An electronics brand that sells online wants a palm-sized WiFi camera quadcopter for beginners and families. They fly it indoors or in still air and watch the live picture on a phone. Few of them have flown before, so the craft must hold its height and place by itself, without satellite signals, and must accept clip-on propeller guards. In a battle game, craft shoot at each other with infrared light (940 nm, 38 kHz).

Parcels get dropped and beginners crash. Most returns in this class come from broken arms, lost propellers and tired batteries, so the owner should be able to change battery and propellers without tools. The craft should sell for about 60 dollars, which leaves about 20 for parts and assembly. Processes and suppliers are open.

| Need | Target or limit |
|---|---|
| Volume | 200,000 a year |
| Plan size, propellers off | at most 105 x 105 mm |
| Plan size, propellers turning | at most 175 x 175 mm |
| Height | at most 45 mm |
| Flying mass | at most 100 g |
| Flight time in hover | 0.17 h (10 min) |
| Supply and mean power in flight | 3.7 V nominal, 20 W |
| Charging | Micro-USB B plug, 5 V, 1 A |
| Picture on the phone | live, 720p |
| Control and picture range | 50 m in the open |
| Drop onto a hard floor | 1 m, still flies |
| Climate | 0 to 40 °C, humid rooms included |
| Battery transport | UN 38.3 |
| Parts and assembly | about 20 dollars |

---

## What hovering costs

I plan for 88 g, which leaves 12 g under the limit. Each rotor then carries 0.088 × 9.81 / 4 = 0.22 N. Ten minutes at 20 W is 3.3 Wh, so the cell is the heaviest single item and everything else is built light around it.

The other load case is the drop. From 1 m the craft arrives with 0.088 × 9.81 × 1 = 0.86 J. Flight hardly loads the arms: full thrust of 0.33 N, 26 mm out from the drum, bends an arm by only 9 N mm. Crashes decide the structure.

## Four brushed motors, driven direct

Brushless motors would last longer, but each needs a three-phase drive with six transistors, 24 in all. A brushed motor needs one transistor and a diode. At a 20 dollar build the brushed motor wins. Brush wear stays open: I have to ask the brand how many flying hours it expects, and the motors must be run that long.

I choose a bought 8.5 x 20 mm coreless motor with a 1 mm shaft, giving 0.95 mN m per ampere.

- **Hover:** 12,500 rpm at 1.6 A, so 0.95 × 1.6 = 1.5 mN m.
- **Full thrust:** 0.33 N at 15,600 rpm and 2.5 A. The motor's peak is 2.2 mN m at the shaft.
- **Thrust to weight:** 4 × 0.33 / 0.86 = 1.5 with 3.7 V at the motors.

The motor's 10,000 rpm/V puts its resistance at (3.7 − 1.56) / 2.5 = 0.86 Ω. In hover it therefore needs 1.25 + 1.6 × 0.86 = 2.6 V, and four take about 17 W. The 3.3 V rail, at 0.8 A, adds 2.6 W. That makes 19.4 W, but the losses in converter, flyback diodes and leads come on top and have to be worked out before release.

The propellers are 76 mm across. The plan limits would allow about 85 mm, but for equal thrust torque grows with diameter: 2.2 × 85/76 = 2.5 mN m, beyond the motor's peak. Going down to 60 mm would raise the ideal hover power by 76/60, or 27 percent, and the flight time has no room for that.

Motor axes lie on a 114 mm circle, 80.6 mm apart along each side, which leaves 4.6 mm between the propeller circles.

## One frame for drum, arms and motor seats

Fixed guard rings would protect best, but they must enclose a 157 mm span and so break the 105 mm limit. The guards stay removable. Each pod has two three-cornered pockets for a guard's lugs and a dimple for its clip.

Drum, battery well, arms and pods are one PC-ABS moulding. Separate arms would add joints exactly where crashes load them, and would let the motor axes wander. Each arm is a pair of upright ribs, about 1.8 mm thick low down and 17 mm apart overall at the drum. They stand edge-on to the downwash and have a window each to save mass. Four side slides draw all eight windows, two apiece, and the nose and port openings with them.

The motor is pressed into a fluted seat of 8.37 to 8.46 mm, so a can of 8.5 mm is squeezed by 0.04 to 0.13 mm. A ledge below sets its height.

## Battery on top, sensors underneath

Height and place come from an ultrasonic probe, a barometer and a downward flow camera. Two of these must see the ground, and a battery in the belly would crowd them to its edge. A drawer from the tail fails: the wall between two arms is only 30 mm wide and the pack is 30.5 mm. The pack drops in from above.

The lithium-polymer cell is 31 x 27.8 x 12.1 mm, 920 mAh and 21 g. It holds 0.92 × 3.7 = 3.4 Wh. Peak draw is about 11 A, and its 15C rating gives 13.8 A. A protection board and a fuse share its case, which is moulded in a flame-retardant PC-ABS.

The lid's toe hooks under the deck at the front and an eye clicks over a sliding bolt at the tail. The bolt bites about 1 mm and withdraws 1.5 mm. Its spring starts at 2.1 × (6.3 − 4.8) = 3.2 N and ends at 6.3 N. The key is acetal, which slides well on the frame, and a stamped stainless plate keeps it in its guides.

## Getting video out and heat away

A round six-layer board of 57.4 mm diameter lies between well and belly. The downward sensors and the processor are on its underside; USB socket, power switch, battery pins and infrared emitter are on top. The processor gives off 0.7 W through a silicone pad into a nickel silver shield, which faces a grille in the belly.

The plastic shell lets radio through, so the antenna is a foil inside the drum wall. The camera looks through an opening in a dark polycarbonate pane, and one infrared receiver sits behind the same pane. A second receiver looks down at the tail.

## Propellers that an owner can change

At 400,000 of each hand a year the propellers are moulded in nylon. Screws or collets would add parts to every hub, so friction holds them. The bore has three flats on a 0.95 mm circle, which crush onto the 1 mm shaft. Nylon swells in humid rooms, so the flats are held to 0.91 to 0.97 mm. I estimate a grip of at least 3 mN m after damp and creep, against 2.2 mN m at peak, and about 37 N to press one on. Anticlockwise hubs carry a dimple and their motors a ring, so the pairs can be matched.

## Wires, assembly and service

Two 0.7 mm leads leave each pod below the motor, run in channels under the arm's lower bars and plug in under the board. The front camera's flex, the receiver lead and the antenna coax pass down through notches in the board's edge and plug in underneath.

1. Fit keys, catch, camera, pane, antenna and motors to the frame.
2. Tilt the board in by 8° so that the USB socket finds its port; fasten it with two screws and plug in.
3. Fit the belly with four screws, which also clamp the board, then push in the silicone feet.
4. Hook in the pack and press on the propellers.

Four screws open the craft for repair. The propeller circles overlap the lid by 5.6 mm in plan, so blades must be turned aside before the pack comes out.

## Check against the brief

| Target | Verdict |
|---|---|
| 200,000 a year | Met in the choice of processes: plastics moulded, sheet metal stamped |
| Plan, propellers off | Met: 92 x 92 mm, limit 105 x 105 mm |
| Plan, propellers turning | Met: 157 x 157 mm, limit 175 x 175 mm |
| Height | Met: 38 mm to the hub tops, limit 45 mm |
| Mass | Met: 88 g, limit 100 g |
| Flight time | Missed: 3.4 / 20 = 0.17 h only if the cell is emptied fully, and the craft has to land before that. Before release it needs a larger cell, with pack and frame to suit, and motors that waste less power, because the cell's added mass alone would push the mean power past 20 W and eat into the thrust reserve. The model still has the 920 mAh cell, the pack and frame made for it, and the present motors |
| 3.7 V, 20 W | Voltage met; power to be tested, 19.4 W worked out without converter, diode and lead losses |
| Charging | Plug met: Micro-USB B, mouth 0.9 mm inside the skin; charging at 1 A to be tested |
| 720p live | To be tested: the 2 MP sensor has the pixels, but single JPEG frames limit the frame rate |
| 50 m range | To be tested |
| 1 m drop | To be tested: a foot has 4.3 mm below the pod, so stopping the whole craft within it takes at least 0.86 / 0.0043 = 200 N. That bends the arm by 200 × 26 = 5200 N mm at the drum; the stress in the bars round the windows has to be worked out first, and the bars thickened if it is too high |
| Climate | To be tested, above all the hub grip |
| UN 38.3 | To be tested |
| Changes without tools | Battery met: one key frees it; propellers to be tested |
| Clip-on guards | Seats on every pod; the guard itself isn't in the model yet, so its mass is to be worked out and its hold to be tested |
| Holding height and place, infrared game | To be tested |
| 20 dollars | Not costed; brushed motors, the one-piece frame and pressed-on propellers serve it, but parts and assembly have to be priced before release |

The weakest point is thrust in reserve. On a sagging cell I expect only 1.1 to 1.3 times the weight, so the craft climbs slowly late in a flight and suits still air only. This needs motors that give more thrust at low voltage, or a lighter craft; the model has neither so far. Pulling a tight propeller off by hand also needs a trial.

design.py (build123d, millimetres) builds the pieces and their assembly, and ends with product, the parts list, where each made piece names the folder of its shop programs. Its other words: bodies: what moves as one, the first standing still; joins: how the copies of a body hold; joints: a tree, each at 0 in the pose drawn; after: joints that move first; holds_by: the pair that keeps a setting, or hand, or load; stops: copies that meet at the end of a range; followers: pushed along until they touch; springs: their two ends; cables: drawn only; order: each copy with the way it comes from, and how far; show: about six seconds of the product at work; yearly: how many are made in a year; spec: the ratings, loads, sizes and flows of such a product; turn: leaves its place by turning; drives: what moves each axis; tools: tool points with their payload; balances: it walks, flies, swims or balances; tolerances: datums, sizes and fits that matter, by piece. Part 1 of 2:

FILE: design.py
"""Palm-sized WiFi camera quadcopter. The nose points to -y, the feet stand on z = 0."""
from functools import cache
from math import copysign, cos, hypot, radians, sin, sqrt, tan

from build123d import *


DRAFT = 1.0
RIB_DRAFT = 0.6
WALL = 1.2
THIN = 1.0

# Drum
SKIRT_R, SKIRT_Z = 30.8, 11.0
RIM_R, DECK_Z = 25.4, 30.0
SKIRT_LEAN = 1.3
DRUM_WALL = 1.3
VENT_W, VENT_GAP, VENT_SPREAD, VENT_Z = 3.0, 1.2, 7.0, 27.0

# Arms, each along its own u axis with v across
ARM_ANGLES = (-135, -45, 45, 135)  # front right, front left, rear left, rear right
ARM_L = 57.0
RIB_SPLAY = 6.3
RIB_T = 1.9
RIB_BLEND = 4.0
ARM_TOP = ((24.9, DECK_Z), (62.5, 15.7))
POD_R, POD_Z = 5.5, 4.3
ARM_UNDER = ((32.5, SKIRT_Z), (52.5, 6.9), (54.3, POD_Z))
WINDOW_CORNERS = ((33.3, 23.9), (33.8, 14.2), (51.5, 10.5), (51.5, 16.8))
WINDOW_R = 1.6
BAR_W, BAR_H = 3.1, 2.4
GROOVE_W, GROOVE_H, GROOVE_INSET = 0.9, 1.3, 1.6  # lead channel under each lower bar
GROOVE_TURN_U, GROOVE_END = 52.3, (55.0, 2.2)
PINCH_US, PINCH_D, PINCH_GAP = (35.0, 46.0), 0.8, 0.5  # ribs that grip the lead in its channel
WEB_U = 52.4
LUG_SEAT, LUG_SEAT_DEEP = ((53.0, 3.3), (54.8, 4.8), (53.0, 5.0)), 2.0  # takes the lug of a clip-on guard
CLIP_SEAT_Z, CLIP_SEAT_R, CLIP_SEAT_DEEP = 10.5, 2.2, 0.25
SEAT_D, SEAT_GRIP, FLUTE_D, FLUTE_W, FLUTES = 8.42, 2.8, 8.9, 1.5, 12
SEAT_LIMITS = (-0.05, 0.04)  # the core pin is tuned at trial until the lands lie within these
SEAT_LEAD_W, SEAT_LEAD_H = 0.4, 0.8
LEDGE_D, FOOT_BORE = 6.4, 8.0

# Nose, keys and ports
NOSE_Y, NOSE_Z, NOSE_DEEP = -32.2, 17.5, 8.0
NOSE_W, NOSE_H, NOSE_FLARE, NOSE_BLEND = 10.0, 18.2, 10.0, 4.0
NOSE_WALL, NOSE_ROOM_W = 2.5, 7.6
PANE_W, PANE_H, PANE_T = 8.0, 15.8, 1.2
PANE_GATE_W, PANE_GATE_LAP, PANE_RELIEF_DEEP = 1.2, 1.2, 0.6  # the pane's gate laps onto its back, over a relief in the nose
CAMERA_Z, LENS_D, EYE_Z, EYE_D = 21.4, 3.8, 13.6, 3.4
CAMERA_W, CAMERA_DEEP, BARREL_D, EYE_DEEP = 6.0, 2.8, 5.0, 2.0
EMITTER_X, EMITTER_Z, EMITTER_HOLE = -9.6, 20.0, 2.0
USB_W, USB_H, USB_Z, USB_MOUTH = 9.0, 3.3, 15.1, 29.6  # Micro-USB B: the mouth lies within 1.3 of the skin, so that the plug seats
KEY_W, KEY_H, KEY_Z, KEY_PROUD, KEY_BACK = 9.0, 3.0, 15.2, 0.7, -27.6
KEY_GAP, SWITCH_TRAVEL, PLUNGER_TIP = 0.3, 0.2, 2.1  # the gap takes up the tolerances, and the key floats in it
KEY_TRAVEL = KEY_GAP + SWITCH_TRAVEL
PLAY = 0.15

# Battery pack and its well
PACK_L, PACK_W, PACK_R, PACK_Y = 38.0, 30.5, 3.5, -1.0
PACK_Z, PACK_SEAT_Z, TUB_WALL = 17.4, 30.5, 0.9
WELL_Z, WELL_PLAY, WELL_REAR, WELL_LEAN = 17.2, 0.25, 16.1, 7.0
WELL_BLEND = WALL / 2
DIMPLE_D, DIMPLE_DEEP, DIMPLE_SLOPE = 7.0, 0.5, 30  # in the well's floor: room for the vestige of the tub's gate
CELL_L, CELL_W, CELL_T, CELL_X = 31.0, 27.8, 12.1, -2.2  # 3.4 Wh in 10.4 cm3
SEAL_H, SEAL_T = 3.5, 0.3
GUARD_X, GUARD_L, GUARD_H, GUARD_T = 14.1, 26.0, 11.6, 0.8
CONTACT_W, CONTACT_L, CONTACT_PITCH = 2.6, 8.4, 2.8
CONTACT_AT = (GUARD_X + GUARD_T + CONTACT_W / 2, 6.5)
CELL_Z = PACK_Z + TUB_WALL + 0.02
GUARD_Z = CELL_Z + GUARD_H / 2
PACK_CONTACT_Z, PACK_CONTACT_H = PACK_Z + 0.05, 4.2
TAB_W, TAB_Y, TAB_Z = 4.0, 7.0, 27.0
PAD_W, PAD_T, LID_RIB_Z = 20.0, 1.5, 31.5

# Lid
LID_R, LID_EDGE_Z, LID_TOP_Z, LID_WALL = 24.6, 31.2, 33.6, 1.1
LID_SEAT_R = 23.2
DENT_AT, DENT_L, DENT_W, DENT_DEEP = 21.0, 3.2, 1.0, 0.3
HOOK_W, HOOK_T, HOOK_Y, HOOK_TOE, HOOK_SLOT = 10.0, 1.4, -23.0, 1.5, 4.0
HOOK_GAP = 0.45  # between the toe's corners and the inside of the drum
HOOK_LIP_Z = 25.8  # laid in level, the pack stands on this lip, 4 high and clear of the pins
STOP_X, STOP_Z = 9.0, 25.5  # two lugs keep the pack from sliding out of toe and bolt
POST_L, GUARD_RIB_Y = 5.0, 2.5
PACK_PIVOT, PACK_TILT, PACK_SWING = (0, -23.8, 29.4), 20, 28  # the toe draws out from the first angle on; at the second the lid's edge meets the deck
LATCH_W, LATCH_Y, LATCH_T, LATCH_EYE, LATCH_PLAY = 6.4, 22.0, 1.3, (3.6, 23.6, 26.0), 0.2
LATCH_LEAD, BOLT_W = 0.4, 2.6  # the key's slot centres the eye, and the bolt finds it wherever the pack lies in its play

# Release key with its catch
CATCH_W, CATCH_H, CATCH_Z, CATCH_FACE_R = 9.6, 3.4, 24.2, 29.4
SLIDER_W, SLIDER_Y, SLIDER_STOP_Y, CATCH_BITE, CATCH_TRAVEL = 12.6, 20.9, 25.3, 1.0, 1.5
CATCH_PIN_AT, CATCH_PIN_D = (5.0, 22.6), 2.0
SPRING_D, SPRING_WIRE, SPRING_Y, SPRING_L, SPRING_FREE = 2.6, 0.35, 16.5, 4.8, 6.3
RETAINER_Z, RETAINER_T, RETAINER_W, RETAINER_Y, RETAINER_R = 22.4, 0.5, 23.0, (16.5, 24.6), 1.5
RETAINER_SCREWS = ((-9.4, 18.4), (9.4, 18.4))

# Main board and what stands on it
BOARD_R, BOARD_Z, BOARD_T = 28.7, 12.8, 1.0
BOARD_TOP = BOARD_Z + BOARD_T
BOARD_FLAT = KEY_BACK + KEY_GAP + 0.4  # this edge stops the power key
BOARD_TILT = 8
BOARD_NOTCH_W, BOARD_NOTCH_Y = 13.5, -25.0  # the end of the camera's flex passes through
COAX_NOTCH_ANGLE, COAX_NOTCH_R, COAX_R = 108, 2.4, 27.5
LEAD_HOLE_D, PIN_HOLE_D = 0.9, 1.4
BOARD_SCREWS = ((-12.5, 4.5), (12.5, -4.5))
BELLY_SCREWS = tuple((i * 21.6, j * 7.5) for i in (-1, 1) for j in (-1, 1))
SCREW_D, PILOT_D, PILOT_TOP, CLEAR_D, BOSS_D = 1.7, 1.35, 19.1, 2.0, 3.8
PROCESSOR_AT, PROCESSOR_W, PROCESSOR_T = (0, 10.0), 8.0, 1.1
SHIELD_W, SHIELD_H, SHIELD_T, SHIELD_BEND_R = 13.0, 2.2, 0.3, 0.3
SHIELD_RELIEF, SHIELD_HOLE_D, SHIELD_HOLE_OFF = 0.5, 1.5, 4.0
SHIELD_FOOT_W, SHIELD_LIFT = 3.6, 0.3  # each wall stands on its solder pad alone, and clears the tracks beside it
HEAT_PAD_W, HEAT_PAD_T = 11.8, 1.0
PROBE_AT, PROBE_D, PROBE_H, PROBE_PITCH = (0, -4.0), 9.8, 7.0, 5.0
SLEEVE_D, SLEEVE_H = 11.8, 5.0
FLOW_AT, FLOW_W, FLOW_H, FLOW_LENS_D = (0, -16.0), 6.0, 5.8, 4.4
TAIL_EYE_AT = (0, 22.6)
LAMPS = ((-9.5, -10.0), (9.5, -10.0))
GUIDE_D, GUIDE_COLLAR_D, GUIDE_SEAT_Z, GUIDE_TOP_Z = 2.4, 3.6, 7.5, 11.5
PLUG_U, PLUG_PITCH, PLUG_H = 22.4, 1.2, 1.55
PLUS_SIDE = -1  # on every arm the plus lead and the socket's battery pin lie on this side
FLEX_SOCKET_AT, FLEX_SOCKET_W, FLEX_SOCKET_DEEP = (0, -21.4), 14.0, 3.2
FLEX_W, FLEX_T, FLEX_END_L, FLEX_IN, FLEX_Z = 12.5, 0.3, 3.5, 1.8, 0.5
EYE_SOCKET_AT, EYE_PLUG_L, EYE_PLUG_Z = (10.6, -21.6), 3.0, 0.9
COAX_SOCKET_AT, COAX_PLUG_Z = (-7.0, 21.6), 1.3
SWITCH_X = KEY_BACK + KEY_GAP + PLUNGER_TIP
EMITTER_LEGS_Y, EMITTER_PITCH = -18.6, 2.54
ANTENNA_ANGLES, ANTENNA_Z = (100, 135), (15.5, 21.0)
BAROMETER_AT, FOAM_W, FOAM_T = (-16.0, -2.5), 5.5, 2.0

# Belly
BELLY_Z, BELLY_FLAT_R, BELLY_R, BELLY_WALL = 5.3, 15.0, 29.3, 1.1
LIP_Z, POST_D, POST_BORE = 12.6, 5.8, 3.8
GRILLE_SLOTS, GRILLE_PITCH, GRILLE_W, GRILLE_L = 7, 2.8, 1.2, 9.0

# Motors and propellers
MOTOR_D, MOTOR_L, MOTOR_Z, SHAFT_D, SHAFT_OUT = 8.5, 20.0, 11.2, 1.0, 5.0
CAN_T, MAGNET_D, MAGNET_SPAN, TUBE_D, BUSH_D, BUSH_L = 0.4, 6.0, (5.5, 17.5), 2.6, 2.0, 2.0
COIL_D, COIL_T, COIL_SPAN, COMMUTATOR_D, CAP_T = 7.3, 0.45, (3.8, 18.5), 1.8, 1.0
PROP_Z, HUB_D, HUB_H, HUB_BORE = 31.6, 5.0, 6.4, 1.04
HUB_GRIP = 0.95  # three flats in the bore crush on the 1 mm shaft
HUB_LIMITS = (-0.04, 0.02)  # of bore and flats alike, which one core pin forms; it is tuned at trial, and pin gauges go between the flats
DOT_D, DOT_DEEP, RING_D, RING_W, RING_DEEP = 1.9, 0.4, 5.4, 0.6, 0.15  # pair each anticlockwise propeller with its motor
BLADE_Z = 3.5
# radius, leading edge, trailing edge, pitch angle, thickness
BLADE = ((1.2, 1.3, -1.3, 34, 1.4), (5, 1.9, -1.9, 32, 1.25), (10, 3.0, -3.1, 27, 1.1), (16, 3.8, -4.0, 22, 1.0),
         (22, 4.1, -4.2, 18, 0.9), (28, 3.8, -3.9, 15, 0.85), (33, 3.3, -3.3, 13, 0.8), (38, 2.6, -2.6, 12, 0.75))
BLADE_EDGE, BLADE_CAMBER, TIP_CORNER = 0.35, 0.04, 0.9
FOOT_D, FOOT_TIP = 9.2, (3.4, 1.9)
FOOT_PLUG_H, FOOT_BARB_D = 2.6, 8.6
LEAD_D = 0.7
PROP_TURNS = (1, -1, -4, 1)

UP = (Align.CENTER, Align.CENTER, Align.MIN)
DOWN = (Align.CENTER, Align.CENTER, Align.MAX)
BELOW, ABOVE, AHEAD, AFT = [0, 0, -1], [0, 0, 1], [0, -1, 0], [0, 1, 0]
REACH = 64.0


# ---------------------------------------------------------------- plain features

def level(z0, z1, at=(0, 0)):
    """A sketch plane at z0 that looks toward z1."""
    return Plane((*at, z0), x_dir=(1, 0, 0), z_dir=(0, 0, 1 if z1 > z0 else -1))


def turned(*points):
    """A solid of revolution about z from (r, z) corners."""
    with BuildPart() as solid:
        with BuildSketch(Plane.XZ):
            Polygon(*points, align=None)
        revolve(axis=Axis.Z)
    return solid.part


def peg(d, z0, z1, at=(0, 0), draft=RIB_DRAFT):
    """A round boss or core pin, d across at z0, that narrows toward z1."""
    tip = d - 2 * abs(z1 - z0) * tan(radians(draft))
    return Pos(*at) * turned((0, z0), (d / 2, z0), (tip / 2, z1), (0, z1))


def pad(w, l, z0, z1, at=(0, 0), r=0.0, draft=DRAFT):
    """A block, w by l at z0, that narrows toward z1."""
    with BuildPart() as solid:
        with BuildSketch():
            RectangleRounded(w, l, r) if r else Rectangle(w, l)
        extrude(amount=abs(z1 - z0), taper=draft)
    return level(z0, z1, at) * solid.part


def side_plane(angle, r, z, v=0.0):
    """An upright plane at r from the middle that looks outward at this angle."""
    out, across = Vector(cos(radians(angle)), sin(radians(angle))), Vector(-sin(radians(angle)), cos(radians(angle)))
    return Plane(out * r + across * v + Vector(0, 0, z), x_dir=across, z_dir=out)


def port(angle, z, w, h, r0, r1, v=0.0, draft=DRAFT):
    """A round-ended side core, w by h at r0, that widens toward r1."""
    grow = 2 * (r1 - r0) * tan(radians(draft))
    with BuildPart() as solid:
        with BuildSketch():
            if w == h:
                Circle((w + grow) / 2)
            else:
                SlotOverall(max(w, h) + grow, min(w, h) + grow, rotation=90 * (h > w))
        extrude(amount=r1 - r0, taper=draft)
    return side_plane(angle, r1, z, v).reverse() * solid.part


def on_arm(angle, u, v, z):
    return (u * cos(radians(angle)) - v * sin(radians(angle)), u * sin(radians(angle)) + v * cos(radians(angle)), z)


def between(a, b, r):
    """The height at r of the line through two (r, z) points."""
    return a[1] + (b[1] - a[1]) * (r - a[0]) / (b[0] - a[0])


# ---------------------------------------------------------------- frame

def drum_r(z):
    """The drum's outside radius: a parabola from the skirt to the rim."""
    lean, rise = tan(radians(SKIRT_LEAN)), DECK_Z - SKIRT_Z
    return SKIRT_R - lean * (z - SKIRT_Z) - (SKIRT_R - RIM_R - lean * rise) * ((z - SKIRT_Z) / rise) ** 2


def drum(inset, z0, z1):
    mid = (z0 + z1) / 2
    handle = 2 * drum_r(mid) - (drum_r(z0) + drum_r(z1)) / 2
    with BuildPart() as solid:
        with BuildSketch(Plane.XZ):
            with BuildLine():
                wall = Bezier((drum_r(z0) - inset, z0), (handle - inset, mid), (drum_r(z1) - inset, z1))
                Polyline(wall @ 1, (0, z1), (0, z0), wall @ 0)
            make_face()
        revolve(axis=Axis.Z)
    return solid.part


def rib_v(u, inset=0.0):
    """How far from the arm's middle a rib's outer face, or a line inset from it, lies at u."""
    return (POD_R - inset) / cos(radians(RIB_SPLAY)) + (ARM_L - u) * tan(radians(RIB_SPLAY))


def arm_blank():
    """One arm with its pod as a full wedge."""
    root, touch = 20.0, ARM_L + POD_R * sin(radians(RIB_SPLAY))
    with BuildPart() as arm:
        with BuildSketch(Plane.XY.offset(POD_Z - 1)):
            with BuildLine():
                Polyline((touch, rib_v(touch)), (root, rib_v(root)), (root, -rib_v(root)), (touch, -rib_v(touch)))
                ThreePointArc((touch, -rib_v(touch)), (ARM_L + POD_R, 0), (touch, rib_v(touch)))
            make_face()
        extrude(amount=DECK_Z - POD_Z + 2, taper=RIB_DRAFT)
    return arm.part


def arm_gap(inset):
    """The wedge between the ribs, which widens upward."""
    top, root = DECK_Z + 1, 22.0
    inset -= (top - SKIRT_Z) * tan(radians(RIB_DRAFT))
    with BuildPart() as gap:
        with BuildSketch():
            Polygon((root, -rib_v(root, inset)), (WEB_U, -rib_v(WEB_U, inset)), (WEB_U, rib_v(WEB_U, inset)), (root, rib_v(root, inset)), align=None)
        extrude(amount=top - POD_Z + 2, taper=RIB_DRAFT)
    return level(top, 0) * gap.part


def under_arm(lift):
    """All below the slope of an arm's underside, lifted."""
    a, b = ARM_UNDER[:2]
    with BuildPart() as under:
        with BuildSketch(Plane.XZ):
            Polygon((0, 0), (REACH, 0), (REACH, between(a, b, REACH) + lift), (a[0] - 0.5, a[1] + lift), (0, a[1] + lift), align=None)
        extrude(amount=POD_R + 6, both=True)
    return under.part


def arm_opening():
    """The opening between the two ribs of an arm, over the wider lower bars."""
    with BuildPart() as opening:
        add(arm_gap(RIB_T))
        add(under_arm(BAR_H), mode=Mode.SUBTRACT)
        add(arm_gap(BAR_W))
        add(Rot(Z=180) * drum(0, POD_Z - 3, DECK_Z + 2), mode=Mode.SUBTRACT)
        add(peg(2 * POD_R, POD_Z - 3, DECK_Z + 2, (ARM_L, 0)), mode=Mode.SUBTRACT)
    return opening.part


@cache
def frame_skin():
    """Drum, nose, arms and pods as one solid, not yet trimmed below."""
    with BuildPart() as skin:
        add(Rot(Z=ARM_ANGLES[0]) * drum(0, POD_Z - 2, DECK_Z + 2))
        with PolarLocations(0, 4, ARM_ANGLES[0]):
            add(arm_blank())
        roots = [e for e in skin.edges() if e.bounding_box().size.Z > 20 and hypot(e.center().X, e.center().Y) < SKIRT_R + 1]
        fillet(roots, RIB_BLEND)
        add(port(90, NOSE_Z, NOSE_W, NOSE_H, NOSE_Y, NOSE_Y + NOSE_DEEP, draft=NOSE_FLARE))
        seam = [e for e in skin.edges(Select.NEW) if abs(e.center().X) < NOSE_W and NOSE_Y + 0.5 < e.center().Y < 0 and abs(hypot(e.center().X, e.center().Y) - drum_r(e.center().Z)) < 0.05]
        fillet(seam, NOSE_BLEND)
        add(Rot(Z=ARM_ANGLES[0] + 180) * turned((0, 0), (REACH, 0), (REACH, between(*ARM_TOP, REACH)), ARM_TOP[0], (0, DECK_Z)), mode=Mode.INTERSECT)
        with PolarLocations(0, 4, ARM_ANGLES[0]):
            add(arm_opening(), mode=Mode.SUBTRACT)
    return skin.part


@cache
def frame_under():
    """All below the frame's lower edge, which drops round the chin and the pods."""
    far = 1.5 * REACH
    with BuildPart() as under:
        add(turned((0, -10), (far, -10), (far, POD_Z), *ARM_UNDER[::-1], (0, SKIRT_Z)))
        chin_r, chin_z = NOSE_W / 2 + 0.2, NOSE_Z - (NOSE_H - NOSE_W) / 2
        with BuildSketch(Plane.XZ.offset(-NOSE_Y - NOSE_WALL - 0.3)):
            with Locations((0, chin_z)):
                Circle(chin_r)
        extrude(amount=NOSE_DEEP, mode=Mode.SUBTRACT)
    return under.part


def well_rear(z):
    return WELL_REAR - (DECK_Z - z) * tan(radians(WELL_LEAN))


def well(grow, z0, z1):
    """The battery well, grown by a wall; its rear leans back so that the pack can swing, and its floor is rounded into the walls."""
    with BuildPart() as solid:
        for z in (z0, z1):
            side = WELL_PLAY + grow - (DECK_Z - z) * tan(radians(DRAFT))
            front = PACK_Y - PACK_W / 2 - side
            rear = well_rear(z) + grow
            with BuildSketch(Plane.XY.offset(z)):
                with Locations((0, (front + rear) / 2)):
                    RectangleRounded(PACK_L + 2 * side, rear - front, PACK_R + side)
        loft(ruled=True)
        fillet(solid.faces().sort_by(Axis.Z)[0].edges(), WELL_BLEND + grow)
        add(peg(DIMPLE_D + 2 * grow * tan(radians(DIMPLE_SLOPE / 2)), z0, z0 - DIMPLE_DEEP, (0, PACK_Y), 90 - DIMPLE_SLOPE))
    return solid.part


def lead_grooves():
    """The two lead channels of an arm, from inside the skirt into the pod."""
    start = SKIRT_R - 4
    with BuildPart() as grooves:
        for side in (1, -1):
            with BuildSketch(Plane.XY.offset(POD_Z - 1)):
                with BuildLine():
                    path = FilletPolyline(*((u, side * rib_v(u, GROOVE_INSET)) for u in (start, GROOVE_TURN_U)), (GROOVE_END[0], side * GROOVE_END[1]), radius=3)
                    offset(amount=GROOVE_W / 2 + 0.1, side=Side.BOTH)
                make_face()
            extrude(amount=SKIRT_Z, dir=(0, 0, 1), taper=RIB_DRAFT)
            for u in PINCH_US:
                for wall in (1, -1):
                    at = (u, side * rib_v(u, GROOVE_INSET) + wall * (PINCH_GAP + PINCH_D) / 2)
                    add(peg(PINCH_D + 0.05, SKIRT_Z + 2, POD_Z, at), mode=Mode.SUBTRACT)
        add(under_arm(GROOVE_H), mode=Mode.INTERSECT)
    return grooves.part


def vents(way):
    """Two slots at each arm's root, where a recess from above and outside (1) meets one from below and inside (-1)."""
    r, tall = drum_r(VENT_Z + VENT_GAP / 2) - way * 0.01, 4.6
    with BuildPart() as recesses:
        for angle in (arm + side * VENT_SPREAD for arm in ARM_ANGLES for side in (1, -1)):
            with BuildSketch(side_plane(angle, r, VENT_Z + way * (tall - VENT_GAP) / 2)):
                RectangleRounded(VENT_W, tall, VENT_GAP / 2 - 0.1)
            extrude(amount=way * (DRUM_WALL + 0.3))
    return recesses.part


@cache
def frame_room():
    """The hollow under the deck less all that hangs in it, and the hollows under arms and pods."""
    ceiling, hang = DECK_Z - WALL, DECK_Z - WALL / 2
    slider_top = CATCH_Z + CATCH_H / 2 + 0.1
    with BuildPart() as room:
        add(drum(DRUM_WALL, SKIRT_Z - 2, ceiling))
        # camera pocket behind the nose
        add(pad(NOSE_ROOM_W, 6, SKIRT_Z - 4, CAMERA_Z + CAMERA_W / 2 + 0.15, (0, NOSE_Y + NOSE_WALL + 2.9), draft=RIB_DRAFT))
        add(well(WALL, WELL_Z - WALL, hang), mode=Mode.SUBTRACT)
        # screw bosses, webbed to the well's wall
        for x, y in BELLY_SCREWS:
            add(peg(BOSS_D + 0.4, hang, BOARD_TOP, (x, y)), mode=Mode.SUBTRACT)
            add(pad(4, BOSS_D + 0.2, hang, WELL_Z - WALL, (x - copysign(2, x), y), draft=RIB_DRAFT), mode=Mode.SUBTRACT)
        for at in BOARD_SCREWS:
            add(peg(BOSS_D, WELL_Z - WALL / 2, BOARD_TOP, at), mode=Mode.SUBTRACT)
        for x, y in RETAINER_SCREWS:
            add(peg(BOSS_D, hang, RETAINER_Z, (x, y)), mode=Mode.SUBTRACT)
            add(pad(BOSS_D - 0.2, 2.6, hang, RETAINER_Z, (x, y - 1.3), draft=RIB_DRAFT), mode=Mode.SUBTRACT)
        # guides, stops and spring seat of the catch
        for side in (1, -1):
            add(pad(2.6, 12.4, hang, RETAINER_Z, (side * (SLIDER_W / 2 + 0.15), 22.2), draft=RIB_DRAFT), mode=Mode.SUBTRACT)
        add(pad(SLIDER_W + 2 * PLAY, SLIDER_STOP_Y - SPRING_Y - 0.5, RETAINER_Z - 1, slider_top, (0, (SLIDER_STOP_Y + SPRING_Y + 0.6) / 2), draft=RIB_DRAFT))
        add(pad(SPRING_D + 2.4, 1.6, hang, RETAINER_Z, (0, SPRING_Y - 0.1), draft=RIB_DRAFT), mode=Mode.SUBTRACT)
        add(pad(SPRING_D + 0.2, 1.5, RETAINER_Z - 1, CATCH_Z + SPRING_D / 2 + 0.1, (0, SPRING_Y + 0.7), draft=RIB_DRAFT))
        # pilot holes
        for at in BELLY_SCREWS + BOARD_SCREWS:
            add(peg(PILOT_D + 0.08, BOARD_TOP - 1, PILOT_TOP, at))
        for at in RETAINER_SCREWS:
            add(peg(PILOT_D + 0.08, RETAINER_Z - 1, RETAINER_Z + 4.2, at))
        for at in BELLY_SCREWS + BOARD_SCREWS:
            add(peg(PILOT_D + 1, BOARD_TOP - 0.2, BOARD_TOP + 0.4, at, 45))
        # foot sockets and lead channels
        with PolarLocations(0, 4, ARM_ANGLES[0]):
            add(peg(FOOT_BORE, POD_Z - 1, MOTOR_Z - THIN, (ARM_L, 0)))
            add(lead_grooves())
        add(vents(-1))
    return room.part


def motor_seat():
    """A fluted press seat for an 8.5 x 20 motor on a ledge; it opens above its straight grip."""
    top, r, grip_z = between(*ARM_TOP, ARM_L - POD_R) + 1, SEAT_D / 2, MOTOR_Z + SEAT_GRIP
    with BuildPart() as seat:
        add(turned((0, MOTOR_Z), (r, MOTOR_Z), (r, grip_z), (r + (top - grip_z) * tan(radians(RIB_DRAFT)), top), (0, top)))
        with PolarLocations((FLUTE_D - FLUTE_W) / 2, FLUTES, 180 / FLUTES):
            add(peg(FLUTE_W, top, MOTOR_Z))
        add(peg(LEDGE_D, MOTOR_Z + 0.5, MOTOR_Z - THIN))
        # lead-in all round the sloping mouth
        fall = between(*ARM_TOP, 0) - between(*ARM_TOP, 1)
        for k in (-1.25, 0.5):
            mouth_r = MOTOR_D / 2 + (1 + k) * SEAT_LEAD_W
            with BuildSketch(Plane((0, 0, between(*ARM_TOP, ARM_L) + k * SEAT_LEAD_H), x_dir=(1, 0, -fall), z_dir=(fall, 0, 1))):
                Ellipse(mouth_r * hypot(1, fall), mouth_r)
        loft(ruled=True)
    return seat.part


def lug_seat():
    """The three-cornered pocket between a pod and a rib."""
    top = between(*ARM_TOP, WEB_U) + 0.5
    with BuildPart() as pocket:
        with BuildSketch(Plane.XY.offset(top)) as shape:
            Polygon(*LUG_SEAT, align=None)
            fillet(shape.vertices(), 0.25)
        extrude(amount=between(*ARM_TOP, LUG_SEAT[1][0]) - LUG_SEAT_DEEP - top, taper=RIB_DRAFT)
    return pocket.part


@cache
def frame_pockets():
    """All that is sunk from above: well, latch slots, boss cores, vents, motor seats."""
    top = DECK_Z + 1
    with BuildPart() as pockets:
        add(well(0, WELL_Z, top))
        add(pad(CONTACT_W + 0.8, CONTACT_L + 0.8, WELL_Z + 0.5, WELL_Z - WALL, CONTACT_AT, 0.4))
        add(pad(HOOK_W + 0.8, HOOK_SLOT, top, DECK_Z - WALL, (0, HOOK_SLOT / 2 - LID_SEAT_R), 0.4, RIB_DRAFT))
        add(pad(LATCH_W + 0.8, 2.4, top, DECK_Z - WALL, (0, LATCH_Y + 0.9), 0.4, RIB_DRAFT))
        add(pad(8, 4, top, DECK_Z - 0.2, (0, LID_R + 1), 0.5))  # nail notch at the tail
        for at in BELLY_SCREWS:
            add(peg(2.2, top, PILOT_TOP - 0.2, at))
        add(vents(1))
        with PolarLocations(ARM_L, 4, ARM_ANGLES[0]):
            add(motor_seat())
        with PolarLocations(0, 4, ARM_ANGLES[0]):
            add(lug_seat())
            add(mirror(lug_seat(), Plane.XZ, mode=Mode.PRIVATE))
    return pockets.part


def rib_window():
    """The side core, drawn toward -y, for the window in the front rib of the arm at -45 degrees."""
    corners = [on_arm(-45, u, -rib_v(u), z) for u, z in WINDOW_CORNERS]
    start = corners[0][1] + 5
    with BuildPart() as core:
        with BuildSketch(Plane(origin=(0, -50, 0), x_dir=(1, 0, 0), z_dir=(0, -1, 0))) as shape:
            Polygon(*((x, z) for x, _, z in corners), align=None)
            fillet(shape.vertices(), WINDOW_R)
        extrude(amount=-50 - start)
        inner = [Vector(on_arm(-45, u, -rib_v(u, RIB_T + 0.25), 0)) for u in (SKIRT_R, ARM_L)]
        split(bisect_by=Plane(inner[0], z_dir=(inner[1] - inner[0]).cross(Vector(0, 0, 1))), keep=Keep.TOP)
    return core.part


def rib_windows(angle):
    """The two window cores that draw toward this angle."""
    window = rib_window()
    return [Rot(Z=angle + 90) * core for core in (window, mirror(window, Plane.YZ, mode=Mode.PRIVATE))]


def clip_seat(angle):
    """The round-nosed core, drawn along y, for the dimple in which a guard's clip locks."""
    r, centre = CLIP_SEAT_R, ARM_L + POD_R + CLIP_SEAT_R - CLIP_SEAT_DEEP - 0.1
    with BuildPart() as core:
        with BuildSketch(Plane.XZ):
            with BuildLine():
                nose = CenterArc((0, 0), r, -80, 80)
                Polyline((r, 0), (r, 6), (0, 6), (0, (nose @ 0).Y), nose @ 0)
            make_face()
        revolve(axis=Axis.Z)
    return Plane(on_arm(angle, centre, 0, CLIP_SEAT_Z), x_dir=(0, 0, 1), z_dir=(0, 1 if angle > 0 else -1, 0)) * core.part


def pane_relief():
    """Sunk in the pane's seat at one side, for the vestige of its gate."""
    w = PANE_GATE_LAP + 0.6
    return side_plane(-90, -NOSE_Y - PANE_T, NOSE_Z, (PANE_W + 0.1 - w) / 2).reverse() * pad(w, PANE_GATE_W + 0.8, 0, PANE_RELIEF_DEEP)


@cache
def frame_ports():
    """The side openings of drum and pods, by the direction in which their cores draw."""
    outer = 50.0
    recess, floor = -NOSE_Y - PANE_T, -NOSE_Y - NOSE_WALL - 0.5
    catch_opening = port(90, CATCH_Z, CATCH_W + 2 * PLAY, CATCH_H + 2 * PLAY, SLIDER_STOP_Y - 0.2, outer)
    ports = {
        -90: [port(-90, NOSE_Z, PANE_W + 0.1, PANE_H + 0.1, recess, outer),
              pane_relief(),
              port(-90, CAMERA_Z, BARREL_D + 0.1, BARREL_D + 0.1, floor, recess + 0.5),
              port(-90, EYE_Z, EYE_D + 0.1, EYE_D + 0.1, floor, recess + 0.5),
              port(-90, EMITTER_Z, EMITTER_HOLE, EMITTER_HOLE, 25, outer, EMITTER_X, draft=0)],
        0: [port(0, USB_Z, USB_W, USB_H, 27.5, outer)],
        90: [catch_opening],
        180: [port(180, KEY_Z, KEY_W + 2 * PLAY, KEY_H + 2 * PLAY, 27.5, outer)],
    }
    for angle in ARM_ANGLES:
        ports[90 if angle > 0 else -90].append(clip_seat(angle))
    return ports


@cache
def make_frame():
    with BuildPart() as frame:
        add(frame_skin())
        add(frame_under(), mode=Mode.SUBTRACT)
        add(frame_room(), mode=Mode.SUBTRACT)
        add(frame_pockets(), mode=Mode.SUBTRACT)
        for angle, cores in frame_ports().items():
            for core in cores + rib_windows(angle):
                add(core, mode=Mode.SUBTRACT)
    return frame.part


# ---------------------------------------------------------------- belly

def dish(inset, z1):
    """The belly's dish up to z1, inset from its outside."""
    run, rise = BELLY_R - BELLY_FLAT_R, SKIRT_Z - 0.3 - BELLY_Z
    arc_r = (run ** 2 + rise ** 2) / (2 * rise)
    r = BELLY_R - inset
    z = BELLY_Z + arc_r - sqrt((arc_r - inset) ** 2 - (r - BELLY_FLAT_R) ** 2)
    lean = (z1 - z) * tan(radians(DRAFT)) * (1 if inset else -1)
    with BuildPart() as solid:
        with BuildSketch(Plane.XZ):
            with BuildLine():
                TangentArc((BELLY_FLAT_R, BELLY_Z + inset), (r, z), tangent=(1, 0))
                Polyline((r, z), (r + lean, z1), (0, z1), (0, BELLY_Z + inset), (BELLY_FLAT_R, BELLY_Z + inset))
            make_face()
        revolve(axis=Axis.Z)
    return solid.part


def belly_skin():
    with BuildPart() as skin:
        add(dish(0, LIP_Z))
        # tongue that closes the chin and clocks the belly
        add(pad(NOSE_ROOM_W - 0.5, 2.6, SKIRT_Z - 0.1, SKIRT_Z - 1.1, (0, NOSE_Y + NOSE_WALL + 1.45), 0.3))
        for at in BELLY_SCREWS:
            add(peg(POST_D - 0.2, LIP_Z - 1, BOARD_Z, at))
    return skin.part


def belly_room():
    """The belly's inside less its posts and sockets."""
    root, top = BELLY_Z + BELLY_WALL / 2, BOARD_Z + 1
    with BuildPart() as room:
        add(dish(BELLY_WALL, top))
        for angle in ARM_ANGLES:
            add(Rot(Z=angle) * pad(5, 2 * rib_v(SKIRT_R) - 1, top, SKIRT_Z + 0.1, (BELLY_R - 1, 0)))  # notch for the motor leads
        add(pad(NOSE_ROOM_W, 5, top, SKIRT_Z + 0.1, (0, -BELLY_R)))
        for at in BELLY_SCREWS:
            add(peg(POST_D + 0.2, root, BOARD_Z, at), mode=Mode.SUBTRACT)
        add(peg(SLEEVE_D + 2.3, root, BOARD_Z - THIN, PROBE_AT), mode=Mode.SUBTRACT)
        add(peg(SLEEVE_D + 0.1, BOARD_Z, BELLY_Z + BELLY_WALL + 0.3, PROBE_AT))
        add(peg(FLOW_LENS_D + 3, root, BOARD_Z - FLOW_H + THIN, FLOW_AT), mode=Mode.SUBTRACT)
        for at in LAMPS:
            add(peg(GUIDE_D + 2, root, GUIDE_SEAT_Z, at), mode=Mode.SUBTRACT)
    return room.part


def belly_openings():
    """Screw wells, sensor openings and the grille under the processor."""
    below = BELLY_Z - 1
    with BuildPart() as openings:
        for at in BELLY_SCREWS:
            add(peg(POST_BORE + 0.15, below, BOARD_Z - WALL, at))
            add(peg(CLEAR_D + 0.05, BOARD_Z - WALL - 0.5, BOARD_Z + 0.3, at))
        add(peg(PROBE_D + 0.6, below, BELLY_Z + BELLY_WALL + 0.6, PROBE_AT))
        lens_z = BOARD_Z - FLOW_H
        add(Pos(*FLOW_AT) * turned((0, below), (FLOW_LENS_D / 2 + 1.3, below), (FLOW_LENS_D / 2 + 0.2, lens_z), (FLOW_LENS_D / 2 + 0.18, lens_z + THIN + 0.3), (0, lens_z + THIN + 0.3)))
        add(peg(EYE_D + 0.8, below, SKIRT_Z - 1.5, TAIL_EYE_AT))
        for at in LAMPS:
            add(peg(GUIDE_D + 0.1, below, GUIDE_SEAT_Z + 0.3, at))
        with BuildSketch(Plane.XY.offset(below)):
            with Locations(PROCESSOR_AT):
                with GridLocations(GRILLE_PITCH, 0, GRILLE_SLOTS, 1):
                    SlotOverall(GRILLE_L, GRILLE_W + 0.1, rotation=90)
        extrude(amount=BELLY_WALL + 1.7, taper=DRAFT)
    return openings.part


@cache
def make_belly():
    with BuildPart() as belly:
        add(belly_skin())
        add(belly_room(), mode=Mode.SUBTRACT)
        add(belly_openings(), mode=Mode.SUBTRACT)
    return belly.part


def make_light_guide():
    """Stands on z = 0 with its collar."""
    r, collar, below, above = GUIDE_D / 2, GUIDE_COLLAR_D / 2, BELLY_Z - GUIDE_SEAT_Z, GUIDE_TOP_Z - GUIDE_SEAT_Z
    with BuildPart() as guide:
        add(turned((0, below), (r - 0.3, below), (r, below + 0.3), (r, 0), (collar, 0), (collar, THIN), (r, THIN), (r - 0.1, above), (0, above)))
    return guide.part


def make_probe_sleeve():
    """Its flange is clamped between the belly's socket and the board."""
    bore, r, flange = PROBE_D / 2 - 0.05, SLEEVE_D / 2 + 0.05, SLEEVE_D / 2 + 1
    with BuildPart() as sleeve:
        add(turned((bore, 0), (flange, 0), (flange, -THIN - 0.15), (r, -THIN - 0.15), (r, 0.5 - SLEEVE_H), (r - 0.4, -SLEEVE_H), (bore, -SLEEVE_H)))
    return sleeve.part


def make_foot():
    """A hollow dome with a barbed plug for the pod's socket."""
    plug, barb, top, hollow = FOOT_BORE / 2 + 0.1, FOOT_BARB_D / 2, POD_Z + FOOT_PLUG_H, FOOT_BORE / 2 - 1.5
    with BuildPart() as foot:
        with BuildSketch(Plane.XZ):
            with BuildLine():
                tip = TangentArc((0, 0), FOOT_TIP, tangent=(1, 0))
                Polyline(tip @ 1, (FOOT_D / 2, POD_Z), (plug, POD_Z), (plug, top - 1.6), (barb, top - 1.4), (barb, top - 0.6),
                         (plug - 0.4, top), (hollow, top), (hollow, POD_Z))
                TangentArc((hollow, POD_Z), (0, POD_Z - hollow), tangent=(0, -1))
                Line((0, POD_Z - hollow), (0, 0))
            make_face()
        revolve(axis=Axis.Z)
    return foot.part


# ---------------------------------------------------------------- battery pack

def lid_z(r):
    return LID_TOP_Z - (LID_TOP_Z - LID_EDGE_Z) * (r / LID_R) ** 2


def lid_dome(drop, r, z0):
    """The lid's dome lowered by drop, out to r and down to z0."""
    with BuildPart() as dome:
        with BuildSketch(Plane.XZ):
            with BuildLine():
                TangentArc((0, LID_TOP_Z - drop), (r, lid_z(r) - drop), tangent=(1, 0))
                Polyline((r, lid_z(r) - drop), (r, z0), (0, z0), (0, LID_TOP_Z - drop))
            make_face()
        revolve(axis=Axis.Z)
    return dome.part


def pack_stop():
    """A lug behind the tub that bears on the well's rear wall."""
    front, top = PACK_Y + PACK_W / 2 + 0.05, LID_TOP_Z - 1.7
    with BuildPart() as lug:
        with BuildSketch(Plane.YZ):
            Polygon((front, top), (front, DECK_Z), (front + 0.05, STOP_Z), (front + 0.6, STOP_Z), (well_rear(STOP_Z + 1) - PLAY, STOP_Z + 1),
                    (well_rear(top) - PLAY, top), align=None)
        extrude(amount=THIN, both=True)
        add(pad(THIN + 0.1, 6, top, STOP_Z, (0, front), draft=RIB_DRAFT), mode=Mode.INTERSECT)
    return lug.part


def drum_margin(gap, z0, z1):
    """The drum's wall with a gap inside it."""
    with BuildPart() as ring:
        add(drum(0, z0, z1))
        add(drum(DRUM_WALL + gap, z0 - 1, z1 + 1), mode=Mode.SUBTRACT)
    return ring.part


def hold_downs():
    """A post on the contact block takes the push of the battery pins, and two ribs keep the protection board down."""
    with BuildPart() as ribs:
        add(pad(THIN + 0.1, POST_L, LID_TOP_Z, PACK_CONTACT_Z + PACK_CONTACT_H + 0.02, (CONTACT_AT[0] + 0.1, CONTACT_AT[1]), draft=RIB_DRAFT))
        for side in (1, -1):
            add(pad(2.0, THIN, LID_TOP_Z, CELL_Z + GUARD_H + 0.05, (GUARD_X + 0.5, PACK_Y + side * GUARD_RIB_Y), draft=RIB_DRAFT))
        add(lid_dome(LID_WALL / 2, LID_R, PACK_Z), mode=Mode.INTERSECT)
    return ribs.part


@cache
def make_battery_lid():
    root, at = LID_TOP_Z, (0, PACK_Y)
    toe_z, tab_z = DECK_Z - WALL - LATCH_PLAY, RETAINER_Z + LATCH_PLAY
    with BuildPart() as ribs:  # seat for the tub and bars over the cell
        add(pad(PACK_L + 2.2, PACK_W + 2.2, root, DECK_Z, at, PACK_R + 1))
        add(pad(PACK_L + 0.1, PACK_W + 0.1, DECK_Z - 1, PACK_SEAT_Z, at, PACK_R, 0), mode=Mode.SUBTRACT)
        add(pad(PACK_L - 2 * TUB_WALL, PACK_W - 2 * TUB_WALL, DECK_Z - 1, root + 1, at, PACK_R - TUB_WALL), mode=Mode.SUBTRACT)
        for x in (-6, 0, 6):
            add(pad(THIN, PACK_W - 1, root, LID_RIB_Z, (CELL_X + x, PACK_Y)))
    with BuildPart() as hollow:
        add(lid_dome(LID_WALL, LID_SEAT_R - 1.4, DECK_Z - 1))
        add(ribs.part, mode=Mode.SUBTRACT)
        add(pad(PACK_L + 0.1, PACK_W + 0.1, DECK_Z - 1, PACK_SEAT_Z, at, PACK_R, 0))
    with BuildPart() as lid:
        add(lid_dome(0, LID_R, DECK_Z))
        chamfer(lid.edges().filter_by(GeomType.CIRCLE).sort_by(Axis.Z)[0], LID_R - LID_SEAT_R, 0.45, reference=lid.faces().sort_by(Axis.Z)[0])
        fillet(lid.edges().filter_by(lambda e: e.is_closed).sort_by(Axis.Z)[-1], 0.4)
        add(hollow.part, mode=Mode.SUBTRACT)
        # four grip dents and the arrow toward the release key
        with BuildPart(mode=Mode.PRIVATE) as dents:
            with BuildSketch(Plane.XY.offset(DECK_Z)):
                with PolarLocations(DENT_AT, 4, ARM_ANGLES[0]):
                    SlotOverall(DENT_L, DENT_W)
                with Locations((0, DENT_AT + 0.3)):
                    RegularPolygon(0.9, 3, rotation=90)
            extrude(amount=LID_TOP_Z - DECK_Z)
            add(lid_dome(DENT_DEEP, LID_R, DECK_Z - 1), mode=Mode.SUBTRACT)
        add(dents.part, mode=Mode.SUBTRACT)
        # toe that hooks under the deck
        tip, heel_z = HOOK_Y - HOOK_TOE, toe_z - HOOK_T
        with BuildSketch(Plane.YZ):
            Polygon((HOOK_Y, DECK_Z + 0.8), (HOOK_Y, toe_z), (tip + 0.3, toe_z), (tip, toe_z - 0.3), (tip + 0.05, HOOK_LIP_Z), (tip + THIN, HOOK_LIP_Z),
                    (HOOK_Y, heel_z), (HOOK_Y + HOOK_T, heel_z + 0.5), (HOOK_Y + HOOK_T + 0.4, DECK_Z + 0.8), align=None)
        extrude(amount=HOOK_W / 2, both=True)
        add(drum_margin(HOOK_GAP, heel_z, DECK_Z - WALL), mode=Mode.SUBTRACT)
        with GridLocations(2 * STOP_X, 0, 2, 1):
            add(pack_stop())
        add(hold_downs())
        # eye for the catch, with a lead-in at each side
        add(pad(LATCH_W + 0.1, LATCH_T + 0.1, DECK_Z + 0.8, tab_z, (0, LATCH_Y + LATCH_T / 2), draft=RIB_DRAFT))
        chamfer(lid.faces(Select.LAST).sort_by(Axis.Z)[0].edges().filter_by(Axis.Y), LATCH_LEAD)
        with Locations((0, LATCH_Y + LATCH_T / 2, LATCH_EYE[1])):
            Box(LATCH_EYE[0], 3, LATCH_EYE[2] - LATCH_EYE[1], align=UP, mode=Mode.SUBTRACT)
    return lid.part


def tub_skin():
    with BuildPart() as skin:
        add(pad(PACK_L, PACK_W, PACK_SEAT_Z, PACK_Z, (0, PACK_Y), PACK_R))
        fillet(skin.faces().sort_by(Axis.Z)[0].edges(), TUB_WALL + 0.2)
    return skin.part


def tub_room():
    """The tub's inside, with guide ribs for the protection board."""
    floor = PACK_Z + TUB_WALL
    with BuildPart() as room:
        add(pad(PACK_L - 2 * TUB_WALL + 0.04, PACK_W - 2 * TUB_WALL + 0.04, PACK_SEAT_Z + 1, floor, (0, PACK_Y), PACK_R - TUB_WALL))
        fillet(room.faces().sort_by(Axis.Z)[0].edges(), 0.25)
        for side in (1, -1):
            add(pad(THIN, 2.6, floor - 0.5, floor + GUARD_H - 1, (GUARD_X + GUARD_T + 0.55, PACK_Y + side * (GUARD_L / 2 + 0.3)), draft=RIB_DRAFT), mode=Mode.SUBTRACT)
    return room.part


def tub_window():
    return pad(CONTACT_W + 0.2, CONTACT_L + 0.2, PACK_Z - 0.5, PACK_Z + TUB_WALL + 0.3, CONTACT_AT, 0.2)


def make_battery_tub():
    with BuildPart() as tub:
        add(tub_skin())
        add(tub_room(), mode=Mode.SUBTRACT)
        add(tub_window(), mode=Mode.SUBTRACT)
    return tub.part


def make_cell():
    """Pouch cell; its sealed edge is folded flat on its end, and its two tabs lie against the protection board."""
    reach = GUARD_X - CELL_X - CELL_L / 2
    with BuildPart() as cell:
        Box(CELL_L, CELL_W, CELL_T, align=UP)
        fillet(cell.edges().filter_by(Axis.Z), 2)
        fillet(cell.edges().group_by(Axis.Z)[0] + cell.edges().group_by(Axis.Z)[-1], 1)
        with Locations((CELL_L / 2, 0, TAB_Z - CELL_Z)):
            Box(SEAL_T, CELL_W - 4, SEAL_H, align=(Align.MIN, Align.CENTER, Align.MAX))
        for side in (1, -1):
            with Locations((CELL_L / 2, side * TAB_Y, TAB_Z - CELL_Z)):
                Box(reach, TAB_W, 0.2, align=(Align.MIN, Align.CENTER, Align.CENTER))
                with Locations((reach, 0, 0)):
                    Box(0.2, TAB_W, 2.4, align=(Align.MAX, Align.CENTER, Align.CENTER))
    return cell.part


def make_cell_pad():
    with BuildPart() as foam:
        with BuildSketch():
            RectangleRounded(PAD_W, PAD_W, 2)
        extrude(amount=PAD_T)
    return foam.part


def make_protection_board():
    with BuildPart() as board:
        with BuildSketch():
            RectangleRounded(GUARD_L, GUARD_H, 1)
        extrude(amount=GUARD_T)
    return board.part


def make_pack_contacts():
    """Three plated lands in a nylon block: minus, thermistor, plus."""
    with BuildPart() as block:
        Box(CONTACT_W, CONTACT_L, PACK_CONTACT_H, align=UP)
        with GridLocations(0, CONTACT_PITCH, 1, 3):
            Box(CONTACT_W - 0.4, CONTACT_PITCH - 0.6, 0.2, align=UP, mode=Mode.SUBTRACT)
    return block.part

# ---------------------------------------------------------------- keys and catch

def make_release_key():
    """Key and catch in one; its middle plane is z = 0."""
    bar_y, bolt_z = LATCH_Y - 0.1, LATCH_EYE[1] + LATCH_PLAY - CATCH_Z
    with BuildPart() as key:
        with BuildSketch(Plane.XZ.offset(1 - SLIDER_STOP_Y)):
            SlotOverall(CATCH_W, CATCH_H)
        extrude(amount=-6)
        Cylinder(CATCH_FACE_R, 2 * CATCH_H, mode=Mode.INTERSECT)
        fillet(key.faces().sort_by(Axis.Y)[-1].edges(), 0.5)
        # slider, slot for the lid's eye, bolt with its ramp, spring seat and stop pins
        with Locations((0, (SLIDER_Y + SLIDER_STOP_Y) / 2, 0)):
            Box(SLIDER_W, SLIDER_STOP_Y - SLIDER_Y, CATCH_H)
        with Locations((0, bar_y, 0)):
            Box(LATCH_W + 0.6, LATCH_T + CATCH_TRAVEL + 0.6, CATCH_H, align=(Align.CENTER, Align.MIN, Align.CENTER), mode=Mode.SUBTRACT)
        with BuildSketch(Plane.YZ):
            Polygon((bar_y, bolt_z), (LATCH_Y + CATCH_BITE, bolt_z), (LATCH_Y + CATCH_BITE, bolt_z + 0.6), (bar_y, bolt_z + 1.9), align=None)
        extrude(amount=BOLT_W / 2, both=True)
        with Locations((0, SPRING_Y + SPRING_L, SPRING_D / 2 + 0.05)):
            Box(SPRING_D + 0.2, 1, CATCH_H, align=(Align.CENTER, Align.MAX, Align.MAX), mode=Mode.SUBTRACT)
        with Locations(*((side * CATCH_PIN_AT[0], CATCH_PIN_AT[1], -CATCH_H / 2) for side in (1, -1))):
            Cylinder(CATCH_PIN_D / 2, RETAINER_T + 0.3, align=DOWN)
    return key.part


def make_catch_spring():
    """Open coils with closed ends, drawn as the tube that they fill."""
    with BuildPart() as spring:
        with BuildSketch():
            Circle(SPRING_D / 2)
            Circle(SPRING_D / 2 - SPRING_WIRE, mode=Mode.SUBTRACT)
        extrude(amount=SPRING_L)
    return spring.part


def catch_slots():
    """The two ends of each slot in which a stop pin runs."""
    x, y = CATCH_PIN_AT
    return [((side * x, y - CATCH_TRAVEL + 0.1), (side * x, y + 0.1)) for side in (1, -1)]


def make_catch_plate():
    with BuildPart() as plate:
        with BuildSketch():
            with Locations((0, sum(RETAINER_Y) / 2)):
                RectangleRounded(RETAINER_W, RETAINER_Y[1] - RETAINER_Y[0], RETAINER_R)
            with Locations(*RETAINER_SCREWS):
                Circle(CLEAR_D / 2, mode=Mode.SUBTRACT)
            for a, b in catch_slots():
                with Locations((a[0], (a[1] + b[1]) / 2)):
                    SlotCenterToCenter(b[1] - a[1], CATCH_PIN_D + 0.2, rotation=90, mode=Mode.SUBTRACT)
        extrude(amount=RETAINER_T)
    return plate.part


def make_power_key():
    """Cap and flange follow the drum, whose axis is the piece's z."""
    back = side_plane(180, -KEY_BACK, KEY_Z)
    with BuildPart() as flange:
        with BuildSketch(back):
            SlotOverall(KEY_W + 2, KEY_H + 1.4)
        extrude(amount=3)
        add(drum(DRUM_WALL + 0.02, SKIRT_Z, DECK_Z), mode=Mode.INTERSECT)
    with BuildPart() as key:
        with BuildSketch(back):
            SlotOverall(KEY_W + 0.05, KEY_H + 0.05)
        extrude(amount=5, taper=RIB_DRAFT)
        add(drum(-KEY_PROUD, SKIRT_Z, DECK_Z), mode=Mode.INTERSECT)
        fillet(key.faces().sort_by(Axis.X)[0].edges(), 0.4)
        add(flange.part)
    return key.part


def make_camera_window():
    """Lies on z = 0 with the lens opening toward +y."""
    with BuildPart() as pane:
        with BuildSketch():
            SlotOverall(PANE_H, PANE_W, rotation=90)
        extrude(amount=PANE_T, taper=DRAFT)
        add(peg(LENS_D + 0.8, PANE_T + 0.1, -0.1, (0, CAMERA_Z - NOSE_Z), 14), mode=Mode.SUBTRACT)
        add(peg(EYE_D + 0.4, PANE_T + 0.1, PANE_T - 0.1, (0, EYE_Z - NOSE_Z), 45), mode=Mode.SUBTRACT)
    return pane.part


# ---------------------------------------------------------------- rotors

def blade_line(station, s):
    """The point of a blade section's mean line at s, from 0 at the trailing edge to 1 at the leading edge."""
    _, lead, trail, pitch, _ = station
    y = trail + s * (lead - trail)
    return y, BLADE_Z + y * tan(radians(pitch)) + BLADE_CAMBER * (lead - trail) * (4 * s * (1 - s) - 0.5)


def blade(hand):
    """One twisted, cambered blade along +x; hand 1 leads toward +y."""
    with BuildPart() as solid:
        for station in BLADE:
            skin = lambda s, t: (hand * blade_line(station, s)[0], blade_line(station, s)[1] + t / 2)
            edge = max(BLADE_EDGE, 2 * station[4] - 2.1)
            with BuildSketch(Plane.YZ.offset(station[0])):
                with BuildLine():
                    back = ThreePointArc(skin(0, edge), skin(0.5, station[4]), skin(1, edge))
                    face = ThreePointArc(skin(1, -edge), skin(0.5, -station[4]), skin(0, -edge))
                    Line(back @ 1, face @ 0)
                    Line(face @ 1, back @ 0)
                make_face()
        loft()
        tip, lead, trail = BLADE[-1][:3]
        for y, side in ((hand * lead, hand), (hand * trail, -hand)):
            with BuildSketch():
                with BuildLine():
                    a, b = (tip - TIP_CORNER, y + side * 0.2), (tip + 0.05, y - side * TIP_CORNER)
                    RadiusArc(a, b, side * 1.4 * TIP_CORNER)
                    Polyline(b, (tip + 1, b[1]), (tip + 1, y + side), (a[0], y + side), a)
                make_face()
            extrude(amount=HUB_H, dir=(0, 0, 1), mode=Mode.SUBTRACT)
    return solid.part


@cache
def propeller(hand):
    r, bore = HUB_D / 2, HUB_BORE / 2
    with BuildPart() as prop:
        add(turned((0, HUB_H), (r - 0.05, HUB_H), (r, BLADE_Z + 1.4), (r, BLADE_Z - 1.4), (r - 0.2, 0), (0, 0)))
        fillet(prop.edges().sort_by(Axis.Z)[-1], 0.6)
        with PolarLocations(0, 2, 0):
            add(blade(hand))
        with BuildSketch():
            Circle(bore)
            RegularPolygon(HUB_GRIP / 2, 3, major_radius=False, mode=Mode.INTERSECT)
        extrude(amount=MOTOR_Z + MOTOR_L + SHAFT_OUT - PROP_Z, mode=Mode.SUBTRACT)
        add(peg(HUB_BORE + 0.6, 0, 0.6, draft=35), mode=Mode.SUBTRACT)
    return prop.part


def make_propeller_ccw():
    with BuildPart() as prop:
        add(propeller(1))
        add(peg(DOT_D + 0.1, HUB_H + 0.1, HUB_H - DOT_DEEP, draft=25), mode=Mode.SUBTRACT)
    return prop.part


def make_propeller_cw():
    with BuildPart() as prop:
        add(mirror(propeller(1), Plane.XZ, mode=Mode.PRIVATE))
    return prop.part


def tube(outer, inner, z0, z1):
    return turned((inner / 2, z0), (outer / 2, z0), (outer / 2, z1), (inner / 2, z1))


def make_motor_can():
    """Drawn can with the tube that carries magnet and bushes."""
    r, top = MOTOR_D / 2, MOTOR_L
    with BuildPart() as can:
        add(turned((r - CAN_T, 0), (r, 0), (r, top), (BUSH_D / 2, top), (BUSH_D / 2, MAGNET_SPAN[0]), (TUBE_D / 2, MAGNET_SPAN[0]),
                   (TUBE_D / 2, top - 0.6), (r - CAN_T, top - 0.6)))
        fillet(can.edges().group_by(Axis.Z)[-1].sort_by(SortBy.RADIUS)[-1], 0.5)
        chamfer(can.edges().group_by(Axis.Z)[0].sort_by(SortBy.RADIUS)[-1], 0.2)
        with Locations((0, 0, top)):
            with PolarLocations(3.2, 2, 90):
                Hole(0.45, 0.7)
    return can.part


def make_ringed_motor_can():
    """The can of an anticlockwise motor."""
    with BuildPart() as can:
        add(make_motor_can())
        add(tube(RING_D + RING_W, RING_D - RING_W, MOTOR_L - RING_DEEP, MOTOR_L), mode=Mode.SUBTRACT)
    return can.part


def make_motor_magnet():
    return tube(MAGNET_D, TUBE_D, *MAGNET_SPAN)


def make_motor_bush():
    return tube(BUSH_D, SHAFT_D + 0.03, 0, BUSH_L)


def make_motor_cap():
    """End cap with the two brush posts and brushes."""
    with BuildPart() as cap:
        Cylinder(MOTOR_D / 2 - CAN_T, CAP_T, align=UP)
        with PolarLocations(0, 2, 0):
            with Locations((2.4, COMMUTATOR_D / 2 + 0.3, CAP_T)):
                Box(1, 1, 1.9, align=UP)
            with Locations((0.6, COMMUTATOR_D / 2 + 0.06, CAP_T + 0.9)):
                Box(3, 0.1, 0.7, align=UP)
    return cap.part


def make_motor_winding():
    """Ironless winding on its commutator."""
    r, hub, (z0, z1) = COIL_D / 2, COMMUTATOR_D / 2, COIL_SPAN
    with BuildPart() as winding:
        add(turned((SHAFT_D / 2, CAP_T + 0.4), (hub, CAP_T + 0.4), (hub, z0), (r, z0), (r, z1), (r - COIL_T, z1), (r - COIL_T, z0 + 1),
                   (hub, z0 + 1), (hub, MAGNET_SPAN[0] - 0.05), (SHAFT_D / 2, MAGNET_SPAN[0] - 0.05)))
    return winding.part


def make_motor_shaft():
    with BuildPart() as shaft:
        with Locations((0, 0, CAP_T + 0.02)):
            Cylinder(SHAFT_D / 2, MOTOR_L + SHAFT_OUT - CAP_T - 0.02, align=UP)
        chamfer(shaft.edges().filter_by(GeomType.CIRCLE), 0.1)
    return shaft.part


# ---------------------------------------------------------------- main board and its parts

def lead_holes():
    """Plated holes for the probe, the emitter and the battery pins: (x, y, diameter)."""
    return ([(PROBE_AT[0] + side * PROBE_PITCH / 2, PROBE_AT[1], LEAD_HOLE_D) for side in (-1, 1)]
            + [(EMITTER_X + side * EMITTER_PITCH / 2, EMITTER_LEGS_Y, LEAD_HOLE_D) for side in (-1, 1)]
            + [(CONTACT_AT[0], CONTACT_AT[1] + k * CONTACT_PITCH, PIN_HOLE_D) for k in (-1, 0, 1)])


def board_outline():
    with BuildSketch() as outline:
        Circle(BOARD_R)
        with Locations((BOARD_FLAT, 0)):
            Rectangle(BOARD_R, BOARD_R, align=(Align.MAX, Align.CENTER), mode=Mode.SUBTRACT)
        with Locations((0, BOARD_NOTCH_Y - 4)):
            RectangleRounded(BOARD_NOTCH_W, 8, 1, mode=Mode.SUBTRACT)
        with PolarLocations(BOARD_R, 1, COAX_NOTCH_ANGLE):
            Circle(COAX_NOTCH_R, mode=Mode.SUBTRACT)
    return outline.sketch


def make_main_board():
    with BuildPart() as board:
        extrude(board_outline(), BOARD_T)
        with Locations(*((*at, BOARD_T) for at in BOARD_SCREWS + BELLY_SCREWS)):
            Hole(CLEAR_D / 2)
        for x, y, d in lead_holes():
            with Locations((x, y, BOARD_T)):
                Hole(d / 2)
    return board.part


def make_processor():
    with BuildPart() as chip:
        Box(PROCESSOR_W, PROCESSOR_W, PROCESSOR_T, align=UP)
    return chip.part


def make_heat_pad():
    with BuildPart() as sheet:
        with BuildSketch():
            RectangleRounded(HEAT_PAD_W, HEAT_PAD_W, 1)
        extrude(amount=HEAT_PAD_T)
    return sheet.part


def make_shield():
    """A tray with its roof on z = 0 and four walls bent up, each with a foot."""
    outer = SHIELD_BEND_R + SHIELD_T
    flat = SHIELD_W / 2 - outer
    with BuildPart() as wall:
        with BuildSketch(Plane.XZ):
            with BuildLine():
                TangentArc((flat, 0), (SHIELD_W / 2, outer), tangent=(1, 0))
                Polyline((SHIELD_W / 2, outer), (SHIELD_W / 2, SHIELD_H), (SHIELD_W / 2 - SHIELD_T, SHIELD_H), (SHIELD_W / 2 - SHIELD_T, outer))
                TangentArc((SHIELD_W / 2 - SHIELD_T, outer), (flat, SHIELD_T), tangent=(0, -1))
                Line((flat, SHIELD_T), (flat, 0))
            make_face()
        extrude(amount=flat - SHIELD_RELIEF, both=True)
        with Locations(*((SHIELD_W / 2, side * (SHIELD_FOOT_W + flat) / 2, SHIELD_H) for side in (1, -1))):
            Box(2 * outer, flat, SHIELD_LIFT, align=DOWN, mode=Mode.SUBTRACT)
    with BuildPart() as shield:
        with BuildSketch():
            Rectangle(2 * flat, 2 * flat)
            with GridLocations(2 * flat, 2 * flat, 2, 2):
                Rectangle(2 * SHIELD_RELIEF, 2 * SHIELD_RELIEF, mode=Mode.SUBTRACT)
            with GridLocations(2 * SHIELD_HOLE_OFF, 2 * SHIELD_HOLE_OFF, 2, 2):
                Circle(SHIELD_HOLE_D / 2, mode=Mode.SUBTRACT)
        extrude(amount=SHIELD_T)
        with PolarLocations(0, 4, 0):
            add(wall.part)
    return shield.part
